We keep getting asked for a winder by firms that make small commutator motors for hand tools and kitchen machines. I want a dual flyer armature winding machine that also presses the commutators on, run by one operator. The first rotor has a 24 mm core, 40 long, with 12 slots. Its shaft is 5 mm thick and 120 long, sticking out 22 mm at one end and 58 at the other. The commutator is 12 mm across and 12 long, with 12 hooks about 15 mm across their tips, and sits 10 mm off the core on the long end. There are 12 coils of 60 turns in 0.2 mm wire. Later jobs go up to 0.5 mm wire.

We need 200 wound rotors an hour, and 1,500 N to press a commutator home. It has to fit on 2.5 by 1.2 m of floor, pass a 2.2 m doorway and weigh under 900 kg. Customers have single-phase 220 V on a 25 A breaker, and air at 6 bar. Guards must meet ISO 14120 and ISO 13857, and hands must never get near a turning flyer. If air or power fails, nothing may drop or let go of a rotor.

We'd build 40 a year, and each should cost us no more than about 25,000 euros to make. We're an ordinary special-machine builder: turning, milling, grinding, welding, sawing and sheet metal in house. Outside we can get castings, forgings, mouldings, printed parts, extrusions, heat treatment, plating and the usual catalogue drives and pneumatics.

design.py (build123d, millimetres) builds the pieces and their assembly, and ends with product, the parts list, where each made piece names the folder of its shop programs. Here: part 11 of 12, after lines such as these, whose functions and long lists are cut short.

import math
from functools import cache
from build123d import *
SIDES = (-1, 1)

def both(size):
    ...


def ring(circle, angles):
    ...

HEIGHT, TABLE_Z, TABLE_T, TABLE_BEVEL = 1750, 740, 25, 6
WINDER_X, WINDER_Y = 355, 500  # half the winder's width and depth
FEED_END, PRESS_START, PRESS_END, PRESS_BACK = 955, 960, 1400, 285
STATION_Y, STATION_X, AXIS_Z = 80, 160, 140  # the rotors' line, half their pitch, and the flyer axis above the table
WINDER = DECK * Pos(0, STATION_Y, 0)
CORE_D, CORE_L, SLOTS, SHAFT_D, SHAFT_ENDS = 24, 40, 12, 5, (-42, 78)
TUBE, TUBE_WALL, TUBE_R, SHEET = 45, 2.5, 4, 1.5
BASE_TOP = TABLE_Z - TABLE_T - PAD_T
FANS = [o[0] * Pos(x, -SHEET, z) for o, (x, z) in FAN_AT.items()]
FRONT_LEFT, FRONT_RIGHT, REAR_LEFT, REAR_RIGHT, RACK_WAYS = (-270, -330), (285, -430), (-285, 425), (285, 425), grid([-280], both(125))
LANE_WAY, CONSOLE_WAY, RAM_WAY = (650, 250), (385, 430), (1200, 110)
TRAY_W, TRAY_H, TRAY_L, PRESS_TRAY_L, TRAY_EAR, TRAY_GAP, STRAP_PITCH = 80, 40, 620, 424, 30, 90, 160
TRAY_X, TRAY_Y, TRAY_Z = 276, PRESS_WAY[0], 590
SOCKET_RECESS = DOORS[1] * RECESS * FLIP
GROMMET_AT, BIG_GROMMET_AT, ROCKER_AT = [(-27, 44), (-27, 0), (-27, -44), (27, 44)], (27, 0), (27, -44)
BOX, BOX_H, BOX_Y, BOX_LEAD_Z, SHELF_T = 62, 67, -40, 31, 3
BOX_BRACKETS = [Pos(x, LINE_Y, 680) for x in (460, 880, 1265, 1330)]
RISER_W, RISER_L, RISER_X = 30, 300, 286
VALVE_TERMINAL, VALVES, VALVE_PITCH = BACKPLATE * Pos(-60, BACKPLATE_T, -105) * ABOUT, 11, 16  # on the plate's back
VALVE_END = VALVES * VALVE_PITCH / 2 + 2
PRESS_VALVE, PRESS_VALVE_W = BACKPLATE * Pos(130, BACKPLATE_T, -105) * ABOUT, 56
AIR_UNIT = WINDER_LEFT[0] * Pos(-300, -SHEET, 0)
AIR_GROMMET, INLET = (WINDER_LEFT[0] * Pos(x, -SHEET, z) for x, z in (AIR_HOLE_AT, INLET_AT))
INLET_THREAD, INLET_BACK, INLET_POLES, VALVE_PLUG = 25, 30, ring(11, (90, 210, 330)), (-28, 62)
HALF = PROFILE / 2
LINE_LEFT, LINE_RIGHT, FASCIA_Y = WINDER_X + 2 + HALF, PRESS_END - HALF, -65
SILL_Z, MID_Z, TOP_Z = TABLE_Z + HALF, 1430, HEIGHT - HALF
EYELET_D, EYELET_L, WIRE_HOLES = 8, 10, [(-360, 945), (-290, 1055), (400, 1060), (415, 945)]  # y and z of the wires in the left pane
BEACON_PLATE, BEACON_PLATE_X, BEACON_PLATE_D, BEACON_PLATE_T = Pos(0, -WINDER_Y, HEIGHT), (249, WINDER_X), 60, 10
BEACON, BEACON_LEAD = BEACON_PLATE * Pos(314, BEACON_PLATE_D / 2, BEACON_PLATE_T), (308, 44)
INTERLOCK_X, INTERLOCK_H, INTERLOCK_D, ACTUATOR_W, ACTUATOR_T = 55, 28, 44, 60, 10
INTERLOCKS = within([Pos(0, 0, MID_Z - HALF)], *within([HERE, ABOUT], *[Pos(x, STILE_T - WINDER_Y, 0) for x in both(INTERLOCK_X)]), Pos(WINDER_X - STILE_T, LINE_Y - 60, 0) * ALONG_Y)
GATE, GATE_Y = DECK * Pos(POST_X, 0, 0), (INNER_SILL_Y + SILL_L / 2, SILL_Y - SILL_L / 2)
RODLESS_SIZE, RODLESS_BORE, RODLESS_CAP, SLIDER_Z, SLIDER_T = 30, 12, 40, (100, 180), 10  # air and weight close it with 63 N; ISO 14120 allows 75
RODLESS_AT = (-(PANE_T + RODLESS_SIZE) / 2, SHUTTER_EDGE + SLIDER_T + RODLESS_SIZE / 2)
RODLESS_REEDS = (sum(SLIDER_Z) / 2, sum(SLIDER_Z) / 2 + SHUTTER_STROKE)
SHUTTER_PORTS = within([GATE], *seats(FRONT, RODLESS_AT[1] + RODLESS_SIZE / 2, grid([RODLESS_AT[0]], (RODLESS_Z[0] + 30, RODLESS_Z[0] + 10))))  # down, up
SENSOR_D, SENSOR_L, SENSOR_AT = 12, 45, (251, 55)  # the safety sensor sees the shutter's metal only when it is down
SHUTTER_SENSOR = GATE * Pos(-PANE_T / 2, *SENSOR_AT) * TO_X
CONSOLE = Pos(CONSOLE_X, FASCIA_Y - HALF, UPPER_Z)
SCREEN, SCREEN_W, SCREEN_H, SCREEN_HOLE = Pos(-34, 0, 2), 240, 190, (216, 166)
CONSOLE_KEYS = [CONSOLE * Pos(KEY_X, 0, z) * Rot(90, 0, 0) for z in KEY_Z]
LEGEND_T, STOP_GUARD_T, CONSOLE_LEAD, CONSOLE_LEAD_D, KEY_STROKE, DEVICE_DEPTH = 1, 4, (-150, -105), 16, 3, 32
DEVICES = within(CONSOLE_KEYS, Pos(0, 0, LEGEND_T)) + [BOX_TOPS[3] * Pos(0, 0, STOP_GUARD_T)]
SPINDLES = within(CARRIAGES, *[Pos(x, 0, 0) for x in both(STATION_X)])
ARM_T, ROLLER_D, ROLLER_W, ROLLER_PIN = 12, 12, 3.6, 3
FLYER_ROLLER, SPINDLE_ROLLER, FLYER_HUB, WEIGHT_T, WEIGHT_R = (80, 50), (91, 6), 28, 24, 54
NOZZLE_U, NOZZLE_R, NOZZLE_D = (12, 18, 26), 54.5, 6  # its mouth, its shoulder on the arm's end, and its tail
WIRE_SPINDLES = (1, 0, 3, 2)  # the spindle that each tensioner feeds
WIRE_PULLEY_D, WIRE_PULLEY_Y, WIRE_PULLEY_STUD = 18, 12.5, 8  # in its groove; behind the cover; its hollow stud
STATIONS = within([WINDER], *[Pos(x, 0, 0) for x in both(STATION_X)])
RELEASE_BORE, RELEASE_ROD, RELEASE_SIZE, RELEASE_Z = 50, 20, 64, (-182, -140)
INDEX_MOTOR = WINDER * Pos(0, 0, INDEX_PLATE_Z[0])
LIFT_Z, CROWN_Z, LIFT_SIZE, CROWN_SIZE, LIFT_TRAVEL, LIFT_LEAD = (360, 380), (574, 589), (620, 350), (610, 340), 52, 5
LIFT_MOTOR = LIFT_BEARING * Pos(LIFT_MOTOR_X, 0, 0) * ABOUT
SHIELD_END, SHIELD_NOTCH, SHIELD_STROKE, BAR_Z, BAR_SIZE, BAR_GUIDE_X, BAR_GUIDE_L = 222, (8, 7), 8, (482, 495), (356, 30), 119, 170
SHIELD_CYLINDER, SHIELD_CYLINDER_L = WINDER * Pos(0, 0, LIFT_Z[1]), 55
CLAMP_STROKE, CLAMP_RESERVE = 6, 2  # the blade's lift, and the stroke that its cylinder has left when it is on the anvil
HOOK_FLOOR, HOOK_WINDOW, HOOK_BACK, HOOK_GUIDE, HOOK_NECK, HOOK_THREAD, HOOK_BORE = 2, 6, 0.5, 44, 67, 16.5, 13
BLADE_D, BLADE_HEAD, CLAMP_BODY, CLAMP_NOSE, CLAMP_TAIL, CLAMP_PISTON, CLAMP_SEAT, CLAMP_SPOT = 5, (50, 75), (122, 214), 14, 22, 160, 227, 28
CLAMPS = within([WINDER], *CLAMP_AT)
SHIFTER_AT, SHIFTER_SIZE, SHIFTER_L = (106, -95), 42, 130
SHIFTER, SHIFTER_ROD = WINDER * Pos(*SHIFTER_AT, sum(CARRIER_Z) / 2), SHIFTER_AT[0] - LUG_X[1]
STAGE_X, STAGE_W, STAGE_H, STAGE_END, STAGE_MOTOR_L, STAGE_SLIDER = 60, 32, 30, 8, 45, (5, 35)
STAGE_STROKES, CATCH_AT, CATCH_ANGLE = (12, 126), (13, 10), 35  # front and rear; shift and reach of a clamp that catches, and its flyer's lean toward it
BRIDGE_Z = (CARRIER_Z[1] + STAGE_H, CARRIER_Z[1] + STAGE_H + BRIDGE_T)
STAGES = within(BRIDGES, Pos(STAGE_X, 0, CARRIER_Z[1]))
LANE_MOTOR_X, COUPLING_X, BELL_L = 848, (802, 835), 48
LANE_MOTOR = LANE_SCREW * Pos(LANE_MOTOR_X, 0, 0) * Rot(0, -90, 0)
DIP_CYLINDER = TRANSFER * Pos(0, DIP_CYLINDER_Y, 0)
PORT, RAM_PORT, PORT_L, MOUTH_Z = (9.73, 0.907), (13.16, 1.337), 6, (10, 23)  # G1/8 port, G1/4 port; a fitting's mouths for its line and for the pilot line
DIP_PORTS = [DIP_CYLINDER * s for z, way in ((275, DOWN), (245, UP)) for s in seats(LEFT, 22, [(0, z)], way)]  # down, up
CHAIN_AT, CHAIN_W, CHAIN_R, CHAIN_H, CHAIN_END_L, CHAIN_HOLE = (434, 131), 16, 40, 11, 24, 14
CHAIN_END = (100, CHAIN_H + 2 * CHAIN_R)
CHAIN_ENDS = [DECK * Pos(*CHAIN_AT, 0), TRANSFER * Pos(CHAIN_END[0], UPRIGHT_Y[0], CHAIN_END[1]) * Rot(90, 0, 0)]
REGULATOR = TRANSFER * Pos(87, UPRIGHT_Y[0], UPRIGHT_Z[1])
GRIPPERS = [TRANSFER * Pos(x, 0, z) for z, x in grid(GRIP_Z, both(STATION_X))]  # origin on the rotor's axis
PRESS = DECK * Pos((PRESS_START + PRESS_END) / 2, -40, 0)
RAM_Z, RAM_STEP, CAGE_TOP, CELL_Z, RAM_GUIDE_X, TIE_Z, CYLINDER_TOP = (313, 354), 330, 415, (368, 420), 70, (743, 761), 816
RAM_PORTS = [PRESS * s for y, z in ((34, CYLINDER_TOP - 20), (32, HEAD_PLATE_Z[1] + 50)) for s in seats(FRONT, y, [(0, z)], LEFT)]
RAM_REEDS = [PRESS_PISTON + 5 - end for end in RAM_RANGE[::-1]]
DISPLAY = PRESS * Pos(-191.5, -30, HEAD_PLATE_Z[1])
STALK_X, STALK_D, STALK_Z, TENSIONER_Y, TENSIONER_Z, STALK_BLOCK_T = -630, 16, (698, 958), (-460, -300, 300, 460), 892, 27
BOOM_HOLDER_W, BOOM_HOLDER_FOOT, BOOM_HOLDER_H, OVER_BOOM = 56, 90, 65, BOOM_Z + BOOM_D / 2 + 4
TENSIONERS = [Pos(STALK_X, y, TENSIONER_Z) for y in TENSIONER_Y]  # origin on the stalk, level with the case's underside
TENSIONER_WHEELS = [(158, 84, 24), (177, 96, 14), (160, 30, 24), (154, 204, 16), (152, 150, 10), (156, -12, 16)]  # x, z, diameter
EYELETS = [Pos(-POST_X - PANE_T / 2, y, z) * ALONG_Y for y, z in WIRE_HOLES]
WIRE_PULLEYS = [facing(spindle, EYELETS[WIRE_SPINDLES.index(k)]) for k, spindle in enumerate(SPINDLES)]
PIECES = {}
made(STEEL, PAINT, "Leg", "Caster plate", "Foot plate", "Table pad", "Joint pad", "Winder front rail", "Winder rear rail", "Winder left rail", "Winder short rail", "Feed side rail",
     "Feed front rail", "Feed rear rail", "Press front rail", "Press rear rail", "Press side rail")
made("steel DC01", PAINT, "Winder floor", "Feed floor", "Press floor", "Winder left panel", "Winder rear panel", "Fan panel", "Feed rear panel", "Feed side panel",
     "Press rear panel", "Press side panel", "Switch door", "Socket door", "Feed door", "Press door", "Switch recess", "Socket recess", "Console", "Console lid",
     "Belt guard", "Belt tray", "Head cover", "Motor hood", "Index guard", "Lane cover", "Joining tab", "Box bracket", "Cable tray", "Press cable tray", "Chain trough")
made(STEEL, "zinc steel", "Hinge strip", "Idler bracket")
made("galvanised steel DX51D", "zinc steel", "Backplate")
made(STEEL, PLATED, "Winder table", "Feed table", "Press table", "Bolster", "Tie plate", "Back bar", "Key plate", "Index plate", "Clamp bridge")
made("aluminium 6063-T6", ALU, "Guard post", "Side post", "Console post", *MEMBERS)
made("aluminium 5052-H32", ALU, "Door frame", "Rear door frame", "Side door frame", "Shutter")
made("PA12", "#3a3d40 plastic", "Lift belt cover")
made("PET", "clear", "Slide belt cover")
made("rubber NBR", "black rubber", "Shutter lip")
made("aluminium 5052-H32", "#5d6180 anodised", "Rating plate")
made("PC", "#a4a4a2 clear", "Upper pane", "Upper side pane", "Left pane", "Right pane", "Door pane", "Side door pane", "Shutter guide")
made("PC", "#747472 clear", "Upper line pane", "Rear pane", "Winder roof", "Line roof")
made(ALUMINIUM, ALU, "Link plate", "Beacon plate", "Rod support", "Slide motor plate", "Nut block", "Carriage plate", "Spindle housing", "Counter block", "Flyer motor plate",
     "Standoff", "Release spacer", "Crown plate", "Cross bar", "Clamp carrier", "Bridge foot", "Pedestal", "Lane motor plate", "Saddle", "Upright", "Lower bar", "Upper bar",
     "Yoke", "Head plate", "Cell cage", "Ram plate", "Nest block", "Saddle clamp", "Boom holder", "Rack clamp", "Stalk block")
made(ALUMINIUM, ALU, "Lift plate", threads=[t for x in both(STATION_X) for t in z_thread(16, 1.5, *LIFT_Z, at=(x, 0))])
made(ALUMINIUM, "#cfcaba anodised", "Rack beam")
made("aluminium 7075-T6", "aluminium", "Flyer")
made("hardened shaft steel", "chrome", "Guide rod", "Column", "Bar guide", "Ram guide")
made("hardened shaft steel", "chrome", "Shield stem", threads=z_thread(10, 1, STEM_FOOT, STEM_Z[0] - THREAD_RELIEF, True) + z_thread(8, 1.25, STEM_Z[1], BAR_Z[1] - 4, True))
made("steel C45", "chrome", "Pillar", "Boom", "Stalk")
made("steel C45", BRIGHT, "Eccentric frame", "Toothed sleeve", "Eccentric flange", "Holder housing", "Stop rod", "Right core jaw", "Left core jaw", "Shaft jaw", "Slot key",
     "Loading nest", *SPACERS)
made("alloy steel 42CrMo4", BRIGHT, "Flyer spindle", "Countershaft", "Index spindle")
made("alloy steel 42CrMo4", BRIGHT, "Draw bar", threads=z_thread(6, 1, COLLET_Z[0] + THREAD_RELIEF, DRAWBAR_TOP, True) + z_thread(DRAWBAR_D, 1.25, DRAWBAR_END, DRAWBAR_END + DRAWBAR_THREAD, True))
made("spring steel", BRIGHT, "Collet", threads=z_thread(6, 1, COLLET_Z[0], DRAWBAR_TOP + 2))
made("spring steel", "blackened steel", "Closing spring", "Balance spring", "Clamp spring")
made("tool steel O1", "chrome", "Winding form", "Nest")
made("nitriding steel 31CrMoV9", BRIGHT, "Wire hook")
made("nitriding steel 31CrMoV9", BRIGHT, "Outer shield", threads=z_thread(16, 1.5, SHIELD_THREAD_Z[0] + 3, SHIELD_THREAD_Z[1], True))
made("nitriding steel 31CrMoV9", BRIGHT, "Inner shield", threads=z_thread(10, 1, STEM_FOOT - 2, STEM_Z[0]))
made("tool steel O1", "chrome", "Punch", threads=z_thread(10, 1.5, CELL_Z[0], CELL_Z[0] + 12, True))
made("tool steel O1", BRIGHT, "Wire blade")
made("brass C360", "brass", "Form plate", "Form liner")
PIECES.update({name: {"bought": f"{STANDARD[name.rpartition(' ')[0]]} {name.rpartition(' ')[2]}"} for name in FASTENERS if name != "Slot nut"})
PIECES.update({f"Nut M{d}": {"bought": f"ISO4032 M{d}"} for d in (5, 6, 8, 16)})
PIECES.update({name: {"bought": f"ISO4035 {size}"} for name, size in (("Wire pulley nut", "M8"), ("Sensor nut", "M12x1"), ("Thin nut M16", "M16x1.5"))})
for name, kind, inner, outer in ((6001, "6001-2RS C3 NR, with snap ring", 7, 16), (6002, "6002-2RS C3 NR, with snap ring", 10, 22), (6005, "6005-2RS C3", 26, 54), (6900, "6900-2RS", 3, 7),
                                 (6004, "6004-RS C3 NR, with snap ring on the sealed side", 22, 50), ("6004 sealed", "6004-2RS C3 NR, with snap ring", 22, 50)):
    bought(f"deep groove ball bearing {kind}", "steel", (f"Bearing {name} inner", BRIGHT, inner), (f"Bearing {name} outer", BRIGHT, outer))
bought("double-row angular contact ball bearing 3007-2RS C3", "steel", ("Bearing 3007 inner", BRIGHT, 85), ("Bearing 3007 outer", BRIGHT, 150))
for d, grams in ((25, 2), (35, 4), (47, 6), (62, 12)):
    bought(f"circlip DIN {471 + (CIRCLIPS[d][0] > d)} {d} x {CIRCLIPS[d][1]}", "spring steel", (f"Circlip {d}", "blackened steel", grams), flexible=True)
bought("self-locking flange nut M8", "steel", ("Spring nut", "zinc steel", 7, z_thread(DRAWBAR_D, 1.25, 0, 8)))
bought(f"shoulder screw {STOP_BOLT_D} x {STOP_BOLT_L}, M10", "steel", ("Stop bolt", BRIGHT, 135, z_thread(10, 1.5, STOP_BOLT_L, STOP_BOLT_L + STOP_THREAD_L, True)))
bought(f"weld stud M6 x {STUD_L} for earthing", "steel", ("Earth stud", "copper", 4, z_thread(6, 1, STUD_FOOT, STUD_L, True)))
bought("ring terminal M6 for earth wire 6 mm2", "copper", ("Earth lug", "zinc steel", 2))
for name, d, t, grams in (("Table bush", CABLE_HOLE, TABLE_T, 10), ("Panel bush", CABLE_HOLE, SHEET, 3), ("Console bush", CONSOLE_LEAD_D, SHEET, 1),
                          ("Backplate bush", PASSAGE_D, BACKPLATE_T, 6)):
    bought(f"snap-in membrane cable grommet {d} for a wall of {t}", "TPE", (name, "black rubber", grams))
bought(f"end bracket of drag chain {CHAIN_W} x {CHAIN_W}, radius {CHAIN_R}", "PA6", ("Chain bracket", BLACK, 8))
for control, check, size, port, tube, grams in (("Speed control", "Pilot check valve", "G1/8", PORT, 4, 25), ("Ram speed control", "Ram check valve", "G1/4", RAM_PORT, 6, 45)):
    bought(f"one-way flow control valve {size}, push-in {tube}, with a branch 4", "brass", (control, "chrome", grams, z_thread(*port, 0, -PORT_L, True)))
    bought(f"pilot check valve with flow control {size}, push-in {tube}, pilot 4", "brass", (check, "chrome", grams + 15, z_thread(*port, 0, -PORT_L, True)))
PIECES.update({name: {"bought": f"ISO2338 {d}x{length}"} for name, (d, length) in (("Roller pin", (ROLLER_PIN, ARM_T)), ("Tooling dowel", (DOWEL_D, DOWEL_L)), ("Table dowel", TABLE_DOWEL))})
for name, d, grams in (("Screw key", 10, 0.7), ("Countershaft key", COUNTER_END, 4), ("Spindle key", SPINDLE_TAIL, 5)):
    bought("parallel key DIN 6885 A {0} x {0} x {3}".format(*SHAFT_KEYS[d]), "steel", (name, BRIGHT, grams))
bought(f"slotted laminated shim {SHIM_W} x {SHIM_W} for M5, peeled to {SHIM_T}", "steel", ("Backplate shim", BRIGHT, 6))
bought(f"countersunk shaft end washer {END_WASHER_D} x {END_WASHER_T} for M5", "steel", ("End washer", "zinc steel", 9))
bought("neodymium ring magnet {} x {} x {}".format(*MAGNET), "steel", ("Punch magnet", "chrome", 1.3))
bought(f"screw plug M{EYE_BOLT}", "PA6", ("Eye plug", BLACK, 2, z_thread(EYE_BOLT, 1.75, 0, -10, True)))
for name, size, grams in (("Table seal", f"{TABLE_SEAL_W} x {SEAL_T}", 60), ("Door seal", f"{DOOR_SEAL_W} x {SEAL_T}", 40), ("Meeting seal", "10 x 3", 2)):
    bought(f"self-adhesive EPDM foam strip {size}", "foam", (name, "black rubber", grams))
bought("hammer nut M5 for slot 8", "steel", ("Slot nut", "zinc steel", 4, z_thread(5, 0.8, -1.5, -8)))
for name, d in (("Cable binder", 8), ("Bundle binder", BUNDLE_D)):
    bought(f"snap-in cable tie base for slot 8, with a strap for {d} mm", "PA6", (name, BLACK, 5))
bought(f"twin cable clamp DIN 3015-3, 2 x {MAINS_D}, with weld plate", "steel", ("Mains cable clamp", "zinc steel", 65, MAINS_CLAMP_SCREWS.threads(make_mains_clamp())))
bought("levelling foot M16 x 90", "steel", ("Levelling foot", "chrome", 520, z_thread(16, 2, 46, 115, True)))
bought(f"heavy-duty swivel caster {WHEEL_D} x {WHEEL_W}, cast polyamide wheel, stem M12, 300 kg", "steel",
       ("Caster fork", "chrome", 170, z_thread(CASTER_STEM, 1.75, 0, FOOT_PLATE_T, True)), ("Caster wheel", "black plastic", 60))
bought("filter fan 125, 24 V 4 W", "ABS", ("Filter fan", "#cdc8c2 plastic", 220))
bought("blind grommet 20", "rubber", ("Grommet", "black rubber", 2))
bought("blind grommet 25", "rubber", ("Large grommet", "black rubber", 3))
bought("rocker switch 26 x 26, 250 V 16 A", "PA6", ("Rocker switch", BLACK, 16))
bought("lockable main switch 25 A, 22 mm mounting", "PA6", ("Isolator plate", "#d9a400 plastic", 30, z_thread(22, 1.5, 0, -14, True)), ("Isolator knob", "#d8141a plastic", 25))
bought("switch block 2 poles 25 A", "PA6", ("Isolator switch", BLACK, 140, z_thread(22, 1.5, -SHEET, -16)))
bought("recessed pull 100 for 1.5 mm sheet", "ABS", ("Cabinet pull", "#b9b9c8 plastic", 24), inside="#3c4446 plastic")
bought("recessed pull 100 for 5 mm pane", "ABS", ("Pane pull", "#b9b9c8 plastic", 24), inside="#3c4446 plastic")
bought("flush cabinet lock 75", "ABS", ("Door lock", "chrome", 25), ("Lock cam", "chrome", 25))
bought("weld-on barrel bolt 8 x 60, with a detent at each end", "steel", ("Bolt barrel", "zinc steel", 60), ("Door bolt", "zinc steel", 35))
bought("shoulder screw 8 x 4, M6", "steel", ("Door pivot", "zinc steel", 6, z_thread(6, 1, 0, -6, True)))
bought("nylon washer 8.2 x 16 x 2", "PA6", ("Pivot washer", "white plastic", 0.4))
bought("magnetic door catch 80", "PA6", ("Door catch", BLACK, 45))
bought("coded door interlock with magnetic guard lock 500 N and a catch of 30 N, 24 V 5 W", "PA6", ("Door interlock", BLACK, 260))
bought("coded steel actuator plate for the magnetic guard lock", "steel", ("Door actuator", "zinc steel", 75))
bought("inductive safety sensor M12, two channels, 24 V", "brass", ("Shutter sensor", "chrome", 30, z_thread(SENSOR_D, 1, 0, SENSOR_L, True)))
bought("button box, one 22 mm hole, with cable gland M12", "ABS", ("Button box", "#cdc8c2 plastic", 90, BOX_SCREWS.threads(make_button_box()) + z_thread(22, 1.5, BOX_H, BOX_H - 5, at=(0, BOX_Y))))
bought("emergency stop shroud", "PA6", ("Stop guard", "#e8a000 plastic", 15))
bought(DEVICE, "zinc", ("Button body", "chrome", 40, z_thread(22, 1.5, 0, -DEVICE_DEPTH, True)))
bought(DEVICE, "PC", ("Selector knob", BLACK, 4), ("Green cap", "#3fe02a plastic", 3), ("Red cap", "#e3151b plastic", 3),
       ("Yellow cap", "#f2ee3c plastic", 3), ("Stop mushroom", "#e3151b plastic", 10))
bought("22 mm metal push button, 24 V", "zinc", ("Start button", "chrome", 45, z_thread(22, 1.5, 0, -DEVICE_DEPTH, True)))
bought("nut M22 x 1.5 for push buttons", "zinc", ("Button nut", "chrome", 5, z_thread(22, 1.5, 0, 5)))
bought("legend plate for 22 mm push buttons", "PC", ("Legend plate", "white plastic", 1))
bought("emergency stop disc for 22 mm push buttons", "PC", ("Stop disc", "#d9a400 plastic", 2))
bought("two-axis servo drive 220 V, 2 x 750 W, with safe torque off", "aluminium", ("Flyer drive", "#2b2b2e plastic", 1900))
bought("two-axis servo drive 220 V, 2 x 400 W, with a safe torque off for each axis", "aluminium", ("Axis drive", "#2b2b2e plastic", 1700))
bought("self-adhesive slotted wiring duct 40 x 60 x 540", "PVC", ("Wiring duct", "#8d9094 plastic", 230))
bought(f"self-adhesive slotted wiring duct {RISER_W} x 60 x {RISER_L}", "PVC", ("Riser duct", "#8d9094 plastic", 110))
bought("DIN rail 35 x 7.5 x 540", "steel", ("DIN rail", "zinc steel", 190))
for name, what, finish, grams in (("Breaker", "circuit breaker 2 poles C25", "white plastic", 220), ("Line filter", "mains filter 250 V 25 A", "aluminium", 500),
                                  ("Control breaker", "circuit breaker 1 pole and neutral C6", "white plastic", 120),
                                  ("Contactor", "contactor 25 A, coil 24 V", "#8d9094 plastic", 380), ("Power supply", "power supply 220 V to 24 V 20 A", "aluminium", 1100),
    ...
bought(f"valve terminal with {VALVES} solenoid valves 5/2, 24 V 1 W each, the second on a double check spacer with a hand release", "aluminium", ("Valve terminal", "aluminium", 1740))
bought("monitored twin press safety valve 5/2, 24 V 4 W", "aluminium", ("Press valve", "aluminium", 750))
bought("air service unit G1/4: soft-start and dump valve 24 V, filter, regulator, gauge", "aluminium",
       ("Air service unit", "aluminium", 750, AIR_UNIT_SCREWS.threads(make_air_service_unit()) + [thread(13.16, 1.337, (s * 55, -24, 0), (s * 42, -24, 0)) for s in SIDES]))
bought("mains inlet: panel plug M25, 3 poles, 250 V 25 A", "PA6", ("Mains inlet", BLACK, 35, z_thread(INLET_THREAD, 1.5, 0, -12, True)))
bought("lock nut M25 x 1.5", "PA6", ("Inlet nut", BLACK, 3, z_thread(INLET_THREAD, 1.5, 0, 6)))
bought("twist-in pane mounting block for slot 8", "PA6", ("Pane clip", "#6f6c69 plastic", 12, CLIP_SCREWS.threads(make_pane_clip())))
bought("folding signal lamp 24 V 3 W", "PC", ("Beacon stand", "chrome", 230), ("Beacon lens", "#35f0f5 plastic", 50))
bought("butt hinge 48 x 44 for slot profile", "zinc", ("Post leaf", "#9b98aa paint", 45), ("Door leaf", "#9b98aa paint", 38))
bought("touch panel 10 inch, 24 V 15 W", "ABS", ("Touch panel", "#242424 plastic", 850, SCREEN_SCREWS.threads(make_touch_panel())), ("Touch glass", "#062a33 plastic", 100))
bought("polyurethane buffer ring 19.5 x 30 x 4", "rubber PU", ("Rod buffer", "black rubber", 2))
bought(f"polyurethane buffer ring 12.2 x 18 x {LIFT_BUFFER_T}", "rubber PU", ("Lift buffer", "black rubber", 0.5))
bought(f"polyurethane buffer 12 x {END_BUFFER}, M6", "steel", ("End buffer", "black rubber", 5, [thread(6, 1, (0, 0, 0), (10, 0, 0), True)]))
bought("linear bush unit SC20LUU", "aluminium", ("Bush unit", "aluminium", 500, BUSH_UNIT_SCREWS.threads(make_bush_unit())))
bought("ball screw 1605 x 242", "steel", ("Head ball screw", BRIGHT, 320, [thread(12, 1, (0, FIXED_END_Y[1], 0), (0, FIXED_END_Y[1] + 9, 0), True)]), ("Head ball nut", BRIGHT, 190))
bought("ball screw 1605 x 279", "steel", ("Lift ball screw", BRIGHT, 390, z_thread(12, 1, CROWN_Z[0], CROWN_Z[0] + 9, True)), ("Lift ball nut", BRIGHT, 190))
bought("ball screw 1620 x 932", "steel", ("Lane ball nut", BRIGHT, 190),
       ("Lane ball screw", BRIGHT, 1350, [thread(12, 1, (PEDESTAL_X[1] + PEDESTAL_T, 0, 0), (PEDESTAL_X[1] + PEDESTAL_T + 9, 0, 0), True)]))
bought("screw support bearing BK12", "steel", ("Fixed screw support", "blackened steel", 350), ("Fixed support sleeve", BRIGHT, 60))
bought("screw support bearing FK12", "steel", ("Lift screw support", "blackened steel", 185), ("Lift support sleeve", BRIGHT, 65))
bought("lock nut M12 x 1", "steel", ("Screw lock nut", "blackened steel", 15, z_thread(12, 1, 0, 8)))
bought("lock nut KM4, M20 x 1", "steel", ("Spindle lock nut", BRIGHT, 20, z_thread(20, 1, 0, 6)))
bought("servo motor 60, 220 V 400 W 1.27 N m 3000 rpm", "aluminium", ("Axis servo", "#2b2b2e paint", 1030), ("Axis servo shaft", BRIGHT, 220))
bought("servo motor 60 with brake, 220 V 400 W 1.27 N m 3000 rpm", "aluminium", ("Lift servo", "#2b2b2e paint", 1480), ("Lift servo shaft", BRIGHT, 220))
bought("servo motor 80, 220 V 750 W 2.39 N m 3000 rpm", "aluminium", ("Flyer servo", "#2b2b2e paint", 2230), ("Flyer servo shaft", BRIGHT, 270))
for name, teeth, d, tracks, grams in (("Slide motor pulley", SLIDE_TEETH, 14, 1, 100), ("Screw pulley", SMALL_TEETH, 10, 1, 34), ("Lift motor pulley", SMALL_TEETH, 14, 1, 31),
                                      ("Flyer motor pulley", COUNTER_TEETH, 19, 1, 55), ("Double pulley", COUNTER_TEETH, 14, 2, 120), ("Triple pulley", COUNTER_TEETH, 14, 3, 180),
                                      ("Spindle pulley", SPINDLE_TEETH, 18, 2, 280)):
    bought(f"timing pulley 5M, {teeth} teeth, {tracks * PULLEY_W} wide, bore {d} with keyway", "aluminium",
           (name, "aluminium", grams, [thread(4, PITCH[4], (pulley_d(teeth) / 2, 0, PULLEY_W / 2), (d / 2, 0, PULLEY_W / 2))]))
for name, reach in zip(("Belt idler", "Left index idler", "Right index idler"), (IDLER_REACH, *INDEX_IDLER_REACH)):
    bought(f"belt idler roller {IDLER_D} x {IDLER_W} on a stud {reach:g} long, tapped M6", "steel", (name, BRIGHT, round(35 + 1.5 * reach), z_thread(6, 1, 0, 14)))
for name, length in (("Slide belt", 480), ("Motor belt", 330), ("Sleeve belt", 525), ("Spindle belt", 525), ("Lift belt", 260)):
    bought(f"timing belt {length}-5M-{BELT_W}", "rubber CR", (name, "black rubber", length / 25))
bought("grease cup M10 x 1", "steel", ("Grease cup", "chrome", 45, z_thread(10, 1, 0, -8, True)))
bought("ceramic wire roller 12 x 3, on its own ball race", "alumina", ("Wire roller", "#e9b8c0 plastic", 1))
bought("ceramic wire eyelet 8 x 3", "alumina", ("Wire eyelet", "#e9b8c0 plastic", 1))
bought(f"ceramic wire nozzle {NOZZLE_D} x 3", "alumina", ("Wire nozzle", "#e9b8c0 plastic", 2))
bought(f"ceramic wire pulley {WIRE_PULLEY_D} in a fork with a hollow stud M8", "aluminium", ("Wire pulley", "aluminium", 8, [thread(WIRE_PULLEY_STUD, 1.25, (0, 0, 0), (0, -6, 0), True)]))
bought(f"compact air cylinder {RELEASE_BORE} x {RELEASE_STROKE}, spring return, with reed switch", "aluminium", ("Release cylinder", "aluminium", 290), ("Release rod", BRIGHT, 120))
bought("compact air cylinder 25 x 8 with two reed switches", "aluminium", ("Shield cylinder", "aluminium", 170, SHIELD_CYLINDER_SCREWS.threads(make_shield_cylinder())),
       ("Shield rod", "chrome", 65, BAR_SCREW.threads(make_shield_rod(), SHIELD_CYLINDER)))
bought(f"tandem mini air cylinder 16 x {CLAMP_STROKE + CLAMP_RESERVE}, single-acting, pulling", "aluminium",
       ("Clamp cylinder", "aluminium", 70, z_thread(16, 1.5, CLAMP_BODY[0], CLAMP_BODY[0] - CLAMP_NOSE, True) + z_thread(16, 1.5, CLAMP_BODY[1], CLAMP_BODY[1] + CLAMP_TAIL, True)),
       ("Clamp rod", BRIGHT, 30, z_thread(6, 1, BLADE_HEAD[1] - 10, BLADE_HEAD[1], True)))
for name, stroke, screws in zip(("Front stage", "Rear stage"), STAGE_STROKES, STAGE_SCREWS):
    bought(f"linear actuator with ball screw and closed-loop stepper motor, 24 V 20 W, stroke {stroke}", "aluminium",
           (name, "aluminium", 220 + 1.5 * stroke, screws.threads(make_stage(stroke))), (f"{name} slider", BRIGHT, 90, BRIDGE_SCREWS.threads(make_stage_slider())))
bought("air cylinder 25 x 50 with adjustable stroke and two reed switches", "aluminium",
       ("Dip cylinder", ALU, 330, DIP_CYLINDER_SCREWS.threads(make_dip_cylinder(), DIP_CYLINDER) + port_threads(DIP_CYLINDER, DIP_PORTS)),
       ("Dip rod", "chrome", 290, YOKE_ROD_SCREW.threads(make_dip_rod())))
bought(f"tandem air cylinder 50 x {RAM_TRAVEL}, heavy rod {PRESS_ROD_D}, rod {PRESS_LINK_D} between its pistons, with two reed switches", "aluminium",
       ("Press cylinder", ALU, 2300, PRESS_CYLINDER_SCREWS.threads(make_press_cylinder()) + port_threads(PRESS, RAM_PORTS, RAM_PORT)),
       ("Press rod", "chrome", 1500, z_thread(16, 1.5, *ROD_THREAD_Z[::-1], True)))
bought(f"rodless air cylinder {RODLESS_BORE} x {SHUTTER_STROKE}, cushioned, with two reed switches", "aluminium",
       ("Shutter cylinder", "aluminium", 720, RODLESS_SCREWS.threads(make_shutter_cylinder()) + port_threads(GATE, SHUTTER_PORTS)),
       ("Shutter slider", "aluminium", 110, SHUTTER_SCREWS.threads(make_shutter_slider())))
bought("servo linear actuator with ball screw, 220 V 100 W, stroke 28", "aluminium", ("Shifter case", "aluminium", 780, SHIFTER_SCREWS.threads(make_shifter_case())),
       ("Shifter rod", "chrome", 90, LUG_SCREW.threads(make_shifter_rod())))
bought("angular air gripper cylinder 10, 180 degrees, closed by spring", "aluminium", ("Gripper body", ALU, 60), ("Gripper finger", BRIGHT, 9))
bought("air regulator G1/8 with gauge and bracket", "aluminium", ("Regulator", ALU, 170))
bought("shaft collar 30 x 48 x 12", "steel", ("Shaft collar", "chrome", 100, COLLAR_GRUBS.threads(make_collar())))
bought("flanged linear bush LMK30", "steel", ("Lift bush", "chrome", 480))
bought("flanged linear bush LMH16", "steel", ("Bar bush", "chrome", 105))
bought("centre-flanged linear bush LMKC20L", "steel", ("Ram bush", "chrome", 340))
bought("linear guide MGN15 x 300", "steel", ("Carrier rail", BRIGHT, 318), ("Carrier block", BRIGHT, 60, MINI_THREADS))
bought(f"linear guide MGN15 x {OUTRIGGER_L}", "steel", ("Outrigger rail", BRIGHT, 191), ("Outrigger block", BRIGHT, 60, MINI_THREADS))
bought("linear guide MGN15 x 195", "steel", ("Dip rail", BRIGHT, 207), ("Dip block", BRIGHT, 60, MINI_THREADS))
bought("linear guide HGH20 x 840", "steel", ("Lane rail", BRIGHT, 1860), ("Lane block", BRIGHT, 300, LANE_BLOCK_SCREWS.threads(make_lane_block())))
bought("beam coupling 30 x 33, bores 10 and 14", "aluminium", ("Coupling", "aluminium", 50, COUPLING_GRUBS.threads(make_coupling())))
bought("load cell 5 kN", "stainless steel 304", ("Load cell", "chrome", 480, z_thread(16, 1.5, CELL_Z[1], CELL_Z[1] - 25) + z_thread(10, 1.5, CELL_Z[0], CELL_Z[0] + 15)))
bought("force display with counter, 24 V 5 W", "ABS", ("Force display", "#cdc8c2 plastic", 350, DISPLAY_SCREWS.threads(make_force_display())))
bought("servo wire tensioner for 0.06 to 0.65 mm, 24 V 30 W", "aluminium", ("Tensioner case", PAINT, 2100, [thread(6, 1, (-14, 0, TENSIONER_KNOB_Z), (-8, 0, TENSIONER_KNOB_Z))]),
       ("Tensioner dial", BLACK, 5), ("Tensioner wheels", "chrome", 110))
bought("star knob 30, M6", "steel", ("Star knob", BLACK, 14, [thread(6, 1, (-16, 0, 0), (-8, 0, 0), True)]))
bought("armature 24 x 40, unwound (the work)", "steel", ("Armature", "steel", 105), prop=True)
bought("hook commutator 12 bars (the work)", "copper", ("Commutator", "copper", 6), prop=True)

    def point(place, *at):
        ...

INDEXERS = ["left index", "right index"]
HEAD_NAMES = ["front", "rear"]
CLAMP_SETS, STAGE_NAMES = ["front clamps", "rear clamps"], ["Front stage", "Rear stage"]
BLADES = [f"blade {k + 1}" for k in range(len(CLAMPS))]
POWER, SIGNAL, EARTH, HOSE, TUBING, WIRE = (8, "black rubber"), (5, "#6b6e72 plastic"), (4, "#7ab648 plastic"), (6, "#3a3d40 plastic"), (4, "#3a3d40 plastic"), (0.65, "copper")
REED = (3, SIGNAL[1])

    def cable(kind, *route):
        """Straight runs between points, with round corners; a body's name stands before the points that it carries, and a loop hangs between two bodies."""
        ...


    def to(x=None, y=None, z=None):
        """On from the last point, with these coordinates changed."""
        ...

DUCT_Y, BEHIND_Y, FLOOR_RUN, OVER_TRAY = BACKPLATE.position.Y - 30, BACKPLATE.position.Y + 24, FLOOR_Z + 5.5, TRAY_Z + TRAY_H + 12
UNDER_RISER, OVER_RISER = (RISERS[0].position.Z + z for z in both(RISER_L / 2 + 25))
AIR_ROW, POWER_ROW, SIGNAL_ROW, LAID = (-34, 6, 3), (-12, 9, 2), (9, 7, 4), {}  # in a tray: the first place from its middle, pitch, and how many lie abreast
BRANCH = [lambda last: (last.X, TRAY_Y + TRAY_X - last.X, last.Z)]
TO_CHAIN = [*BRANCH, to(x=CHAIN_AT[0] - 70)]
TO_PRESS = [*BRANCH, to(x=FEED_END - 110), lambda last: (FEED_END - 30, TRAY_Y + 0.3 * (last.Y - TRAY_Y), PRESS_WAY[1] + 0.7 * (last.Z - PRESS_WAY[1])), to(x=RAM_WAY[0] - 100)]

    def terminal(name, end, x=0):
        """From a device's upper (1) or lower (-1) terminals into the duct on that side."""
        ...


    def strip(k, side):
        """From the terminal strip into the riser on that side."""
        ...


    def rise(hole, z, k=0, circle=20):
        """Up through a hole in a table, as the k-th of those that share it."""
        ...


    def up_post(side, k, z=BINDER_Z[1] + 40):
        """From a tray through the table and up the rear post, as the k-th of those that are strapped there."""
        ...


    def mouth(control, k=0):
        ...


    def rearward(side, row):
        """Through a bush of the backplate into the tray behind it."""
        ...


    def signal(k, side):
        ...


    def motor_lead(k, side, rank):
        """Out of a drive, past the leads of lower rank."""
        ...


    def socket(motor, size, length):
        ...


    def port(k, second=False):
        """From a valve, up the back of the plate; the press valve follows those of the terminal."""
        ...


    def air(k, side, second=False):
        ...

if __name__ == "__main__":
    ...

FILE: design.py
    cable(POWER, *motor_lead(3, 1, 0), *rearward(1, POWER_ROW), *up_post(1, 0), "lift", (245, 230, 1160), (262, 30, 1160), *[point(SHIFTER, SHIFTER_L + x, 0, 0) for x in (26, 0)])
    index_lead = socket(INDEX_MOTOR, 60, 110)[1]
    cable(POWER, *motor_lead(2, -1, 2), *rearward(1, POWER_ROW), to(y=-10), to(z=OVER_TRAY), to(x=90), to(z=index_lead[2]), to(y=STATION_Y), index_lead)
    cable(POWER, *motor_lead(2, 1, 1), *rearward(1, POWER_ROW), *BRANCH, to(x=LANE_WAY[0]), *rise(LANE_WAY, TABLE_Z + 35, circle=0), to(x=LANE_WAY[0] + 90, z=TABLE_Z + 4.5),
          to(x=LANE_MOTOR_X + 68), to(z=point(LANE_MOTOR, 70, 0, 0)[2]), *[point(LANE_MOTOR, x, 0, -68) for x in (70, 42)])
    cable(POWER, *motor_lead(3, -1, 5), *rearward(-1, POWER_ROW), *up_post(-1, 2), (-240, 250, CROWN_Z[0] + TABLE_Z - 6), to(y=-15), *socket(LIFT_MOTOR, 60, 150))

    cable((7, SIGNAL[1]), *signal(0, 1), to(y=380), to(z=OVER_TRAY + 6), to(x=CONSOLE_WAY[0]), *rise(CONSOLE_WAY, 790, circle=0),
          (LINE_LEFT, 452, 830), (LINE_LEFT, 452, 1360), (402, 440, 1390), (402, 440, 1456), (402, 60, 1456),
          *[point(CONSOLE, CONSOLE_LEAD[0], y, CONSOLE_LEAD[1]) for y in (110, 54)], *[point(CONSOLE * SCREEN, -60, y, -60) for y in (54, 35)])
    for k, key in enumerate(DEVICES[:len(CONSOLE_KEYS)]):
        cable((4, SIGNAL[1]), *[point(CONSOLE * SCREEN, 90, y, 24 - 12 * k) for y in (35, 54)], *[point(key, 0, 0, -z) for z in (55, DEVICE_DEPTH)])
    CORNER, LINTEL_Z = (309, -454), MID_Z - HALF - INTERLOCK_H / 2
    locks = [[point(lock, 0, INTERLOCK_D + y, -INTERLOCK_H / 2) for y in (20, 0)] for lock in INTERLOCKS]
    under_lintel = [to(z=LINTEL_Z - 40), (locks[4][0][0], locks[0][0][1], LINTEL_Z)]
    for k, end in enumerate(([point(BEACON_PLATE, *BEACON_LEAD, BEACON_PLATE_T)], *[under_lintel + locks[i] for i in (0, 1, 4)])):
        cable((4, SIGNAL[1]), *strip(k, 1), to(z=OVER_TRAY + 5 * k), *rise(FRONT_RIGHT, 760, k), (*CORNER, 800), *end)
    for end in locks[2:4]:
        cable((4, SIGNAL[1]), *signal(4, 1), *up_post(1, 1), to(y=end[0][1], z=LINTEL_Z), *end)
    cable((4, SIGNAL[1]), *signal(3, 1), to(y=360), to(z=OVER_TRAY + 6), to(x=CONSOLE_WAY[0] + 10), *rise(CONSOLE_WAY, TABLE_Z + 25),
          *[point(SHUTTER_SENSOR, 0, y, SENSOR_L + z) for y, z in ((60, 25), (0, 25), (0, 0))])
    for k, box in enumerate(BOX_BRACKETS):
        (x, y, z), along_rail = point(box, 0, TUBE + 12, BOX_LEAD_Z), BASE_TOP - TUBE + 10 + 6 * (k % 2)
        way = [*TO_PRESS, to(x=PRESS_END - TUBE - 4), to(z=along_rail)] if k > 1 else [to(y=-125 + 6 * k), to(z=OVER_TRAY + 6), to(x=WINDER_X + 14), to(z=along_rail)]
        cable(SIGNAL, *signal(5 + k, 1), *way, to(y=y), to(x=x), to(z=z), point(box, 0, BOX_Y + 24, BOX_LEAD_Z),
              *[point(box, 0, BOX_Y + y, z) for y, z in ((14, 20), (0, 20), (0, BOX_H - DEVICE_DEPTH + STOP_GUARD_T * (k == 3)))])
    cable(SIGNAL, *signal(9, 1), *TO_PRESS, *rise(RAM_WAY, 750, 3), (1066, 70, 750), (1066, 70, 1260), *[point(DISPLAY, 30, y, 32) for y in (90, 30)])
    cable((4, SIGNAL[1]), *[point(DISPLAY, 45, y, 50) for y in (30, 105)], (1196, 65, 1250), "ram", *[point(PRESS, 0, y, CELL_Z[0] + 12) for y in (100, 25)])
    for k, (fan, side) in enumerate(zip(FANS, (1, -1))):
        cable((4, SIGNAL[1]), *strip(10 + k, side), to(z=OVER_RISER), to(y=fan.position.Y), to(z=fan.position.Z), point(fan, 0, 40, 0))
    for k, place in enumerate(TENSIONERS):
        way, y = RACK_WAYS[k // 2], place.position.Y
        cable((4, SIGNAL[1]), *signal(k, -1), *rise(way, OVER_BOOM, 3 * k), (STALK_X + 14, way[1], OVER_BOOM), (STALK_X + 14, y + 14, OVER_BOOM),
              *[point(place, x, 0, -11) for x in (14, 107)])
    cable(POWER, *signal(12, -1)[:-1], to(z=VALVE_TERMINAL.position.Z + 25), point(VALVE_TERMINAL, VALVE_END, -21, 25))
    cable(SIGNAL, *signal(11, 1)[:-1], to(z=PRESS_VALVE.position.Z + 25), point(PRESS_VALVE, -PRESS_VALVE_W / 2, -21, 25))
    lead_way, hose_way = ([point(AIR_GROMMET, 0, y, z) for y in (26, -24)] for z in (5, -2))
    cable(SIGNAL, *signal(11, -1), to(y=lead_way[0][1]), to(x=lead_way[0][0]), *lead_way, *[point(AIR_UNIT, x, -24, z) for x, z in ((130, 90), (VALVE_PLUG[0], 90), VALVE_PLUG)])
    rocker = [point(SOCKET_RECESS, ROCKER_AT[0], y, ROCKER_AT[1]) for y in (70, 24)]
    cable(SIGNAL, *strip(12, 1), to(z=UNDER_RISER), to(y=-400), to(z=rocker[0][2] - 40), "socket door", *rocker)

    supply = point(VALVE_TERMINAL, VALVE_END, -21, -20)
    cable((8, HOSE[1]), point(AIR_UNIT, 55, -24, 0), *hose_way[::-1], to(z=supply[2]), to(y=supply[1]), supply)
    cable((8, HOSE[1]), point(VALVE_TERMINAL, -VALVE_END, -21, -20), point(PRESS_VALVE, PRESS_VALVE_W / 2, -21, -20))
    for valve, station in zip((0, 9), STATIONS):
        x, y, z = point(station, 0, -RELEASE_SIZE / 2, RELEASE_Z[0] + 6)
        cable(HOSE, *port(valve), to(z=z), to(x=x), to(y=y))
    for k, z in enumerate((13, 48)):
        cable(TUBING, *air(1, -1, k), *up_post(-1, k), "lift", *[point(SHIELD_CYLINDER, 0, y, z) for y in (200, 20)])
    for k, place in enumerate(CLAMPS):
        x, y, z = point(place, 0, 0, CLAMP_BODY[1] - 8)
        cable(TUBING, *air(2 + k, SIDES[k // 2]), *up_post(SIDES[k // 2], 3 + 2 * (k % 2)), CLAMP_SETS[k % 2], (x, y + 200 - STAGE_STROKES[k % 2], z), (x, y + 10, z))
    front_stage, rear_stage = ([point(stage, 0, STAGE_SLIDER[0] - STAGE_END - STAGE_MOTOR_L - y, STAGE_H / 2) for y in (20, 0)] for stage in STAGES)
    stage_leads = [[*terminal("Stage driver", 1, x), to(x=side * RISER_X), to(z=OVER_RISER), *rearward(side, SIGNAL_ROW)] for x, side in zip((5, 10), SIDES)]
    cable(SIGNAL, *stage_leads[0], *up_post(-1, 1), "clamp carrier", point(STAGES[0], 0, -200, STAGE_H / 2), front_stage[1])
    cable(SIGNAL, *stage_leads[1], *up_post(1, 2), "clamp carrier", point(WINDER, 132, 200, BRIDGE_Z[1] + 8), to(y=rear_stage[0][1]), to(x=STAGE_X), *rear_stage)
    for k, (valve, second) in enumerate(((6, False), (6, True), (7, False), (8, False))):
        cable(TUBING, *air(valve, 1, second), *TO_CHAIN, *rise(CHAIN_AT, TABLE_Z, 1.2 * k, 8))
    ends = [[point(end, -CHAIN_END_L - x, 0, CHAIN_H) for x in (-12, 10)] for end in CHAIN_ENDS]
    cable((CHAIN_W, "black plastic"), *ends[0], "transfer", *ends[1][::-1])
    FROM_CHAIN = ["transfer", *[point(CHAIN_ENDS[1], 0, y, z) for y, z in ((0, 0), (0, -28), (40, -28))]]
    reduced, supplied = ([point(REGULATOR, x, y, 44) for y in (20, 40)] for x in both(8))
    cable(TUBING, *FROM_CHAIN, *supplied[::-1])
    cable(TUBING, "transfer", *reduced, to(x=mouth(DIP_PORTS[0])[0][0]), *mouth(DIP_PORTS[0]))
    cable(TUBING, *FROM_CHAIN, point(DIP_PORTS[1], -70, 0, MOUTH_Z[0]), mouth(DIP_PORTS[1])[1])
    for body, ports, aside in (("transfer", DIP_PORTS, (-40, 0, 60)), ("frame", SHUTTER_PORTS, (-60, 0, 45)), ("frame", RAM_PORTS, (-40, 0, 45))):
        cable(TUBING, body, *mouth(ports[0], 1)[::-1], *[point(control, *aside) for control in ports], *mouth(ports[1], 1))
    for k, place in enumerate(GRIPPERS):
        cable(TUBING, *FROM_CHAIN, "dip", *[point(place, x, y, 0) for x, y in ((CHAIN_END[0] - SIDES[k % 2] * STATION_X, 115), (-48 * SIDES[k % 2], 115), (0, 100), (0, 78))])
    for k, control in enumerate(RAM_PORTS):
        cable(HOSE, *air(VALVES, 1, k), *TO_PRESS, *rise(RAM_WAY, control.position.Z, k), point(control, -90, 0, MOUTH_Z[0]), mouth(control)[1])

    def to_shutter(k, z):
        """Through the table's rear hole, along the sill and up behind the rodless cylinder."""
        x, back = RODLESS_AT[0], RODLESS_AT[1] + RODLESS_SIZE / 2 + 4
        return [to(y=REAR_RIGHT[1] - 80), *rise(REAR_RIGHT, TABLE_Z + 20, 1.5 * k, 7), *[point(GATE, *at) for at in ((x - 12, back + 55, 20), (x - 12, back + 55, z), (x, back + 16, z), (x, back, z))]]

    for k, control in enumerate(SHUTTER_PORTS):  # both are in the lower cap
        cable(TUBING, *air(10, 1, k), to(y=REAR_RIGHT[1] - 80), *rise(REAR_RIGHT, TABLE_Z + 30, 1.5 * k, 7), *[point(control, -75, 0, z) for z in (70, MOUTH_Z[0])], mouth(control)[1])

    for k, z in enumerate(RODLESS_REEDS):
        cable(REED, *signal(9 + k, 1), *to_shutter(2 + k, z))
    cable(REED, *signal(2, 1), *TO_CHAIN, *rise(CHAIN_AT, TABLE_Z, 4.8, 8))
    cable(REED, *FROM_CHAIN, *[point(DIP_CYLINDER, -24, y, z) for y, z in ((26, 190), (0, 195), (0, 236))])
    cable(REED, *signal(3, -1), *up_post(-1, 4), "lift", *[point(SHIELD_CYLINDER, 12, y, 40) for y in (200, 24)])
    for k, (station, side) in enumerate(zip(STATIONS, SIDES)):
        under, switch = (point(station, RELEASE_SIZE / 2 + 2, 0, sum(RELEASE_Z) / 2 + z) for z in (-35, -11))
        cable(REED, *signal(5 + k, side), to(y=STATION_Y), to(z=OVER_TRAY), to(x=side * (TRAY_X - TRAY_W / 2 - 20)), to(z=under[2]), under, switch)
    for k, z in enumerate(RAM_REEDS):
        cable(REED, *signal(7 + k, 1), *TO_PRESS, *rise(RAM_WAY, TABLE_Z + z, 4 + k), *[point(PRESS, 17, y, z) for y in (60, 36)])

    # A wire is threaded with the doors open and its end wound round the hook's neck; once they are shut, the clamp catches it as it does a lead
    WRAPS = zip((SPINDLE_ROLLER, FLYER_ROLLER), ((247.5, 202.5), (22.5, 67.5)))
    THREADED = [(u + du, z + dz) for (u, z), angles in WRAPS for du, dz in ring(ROLLER_D - 1.2, angles)] + [(NOZZLE_U[0] - 0.5, NOZZLE_R)]
    for tensioner, (k, hook) in enumerate(zip(WIRE_SPINDLES, (0, 2, 3, 1))):
        (x, z, d), place = TENSIONER_WHEELS[1 if tensioner in (0, 3) else 3], SPINDLES[k]
        cable(WIRE, point(TENSIONERS[tensioner], x, -13.5, z + 0.375 * d), *[point(EYELETS[tensioner], 0, y, 0) for y in (EYELET_L + 2, -12)],
              f"{HEAD_NAMES[k // 2]} head", *[point(WIRE_PULLEYS[k], WIRE_PULLEY_D / 2 + dx, WIRE_PULLEY_Y + dy, 0) for dx, dy in ring(WIRE_PULLEY_D + 2, (75, 120, 165))],
              f"flyer {k + 1}", *[point(place, 0, u, z) for u, z in THREADED], CLAMP_SETS[hook % 2], point(CLAMPS[hook], 0, BLADE_D / 2, HOOK_FLOOR + 0.4))

    RELEASES, SLOT_ANGLE, COIL_TURN = [f"{index} release" for index in INDEXERS], 360 / SLOTS, 1080
    BARE_TANG, SHIELDED = ({"shields": stroke, "lift": stroke - LIFT_TRAVEL} for stroke in (SHIELD_STROKE, 0))

    def catch(h):
        """One side's flyers lean toward their clamps, which come in open, go round the leads, close and draw back."""
        shift, reach = CATCH_AT
        return [{"move": {"clamp carrier": -SIDES[h] * shift, f"flyer {2 * h + 1}": 2 * COIL_TURN + CATCH_ANGLE, **dict.fromkeys(BLADES[h::2], CLAMP_STROKE)}, "seconds": 0.15},
                {"move": {CLAMP_SETS[h]: reach}, "seconds": 0.1},
                {"move": dict.fromkeys(BLADES[h::2], 0), "seconds": 0.1},
                {"move": {CLAMP_SETS[h]: 0}, "seconds": 0.1}]

    ROTOR_KG = 1  # the largest rotor, with a core of 60. The tooling drawn takes cores under 30: grippers and their bars, jaws, nests, collets, forms and their plates, flyers, shields and press tools are change parts
    product = {
        "name": "Dual flyer armature winding machine",
        "yearly": 40,

        "pieces": PIECES,
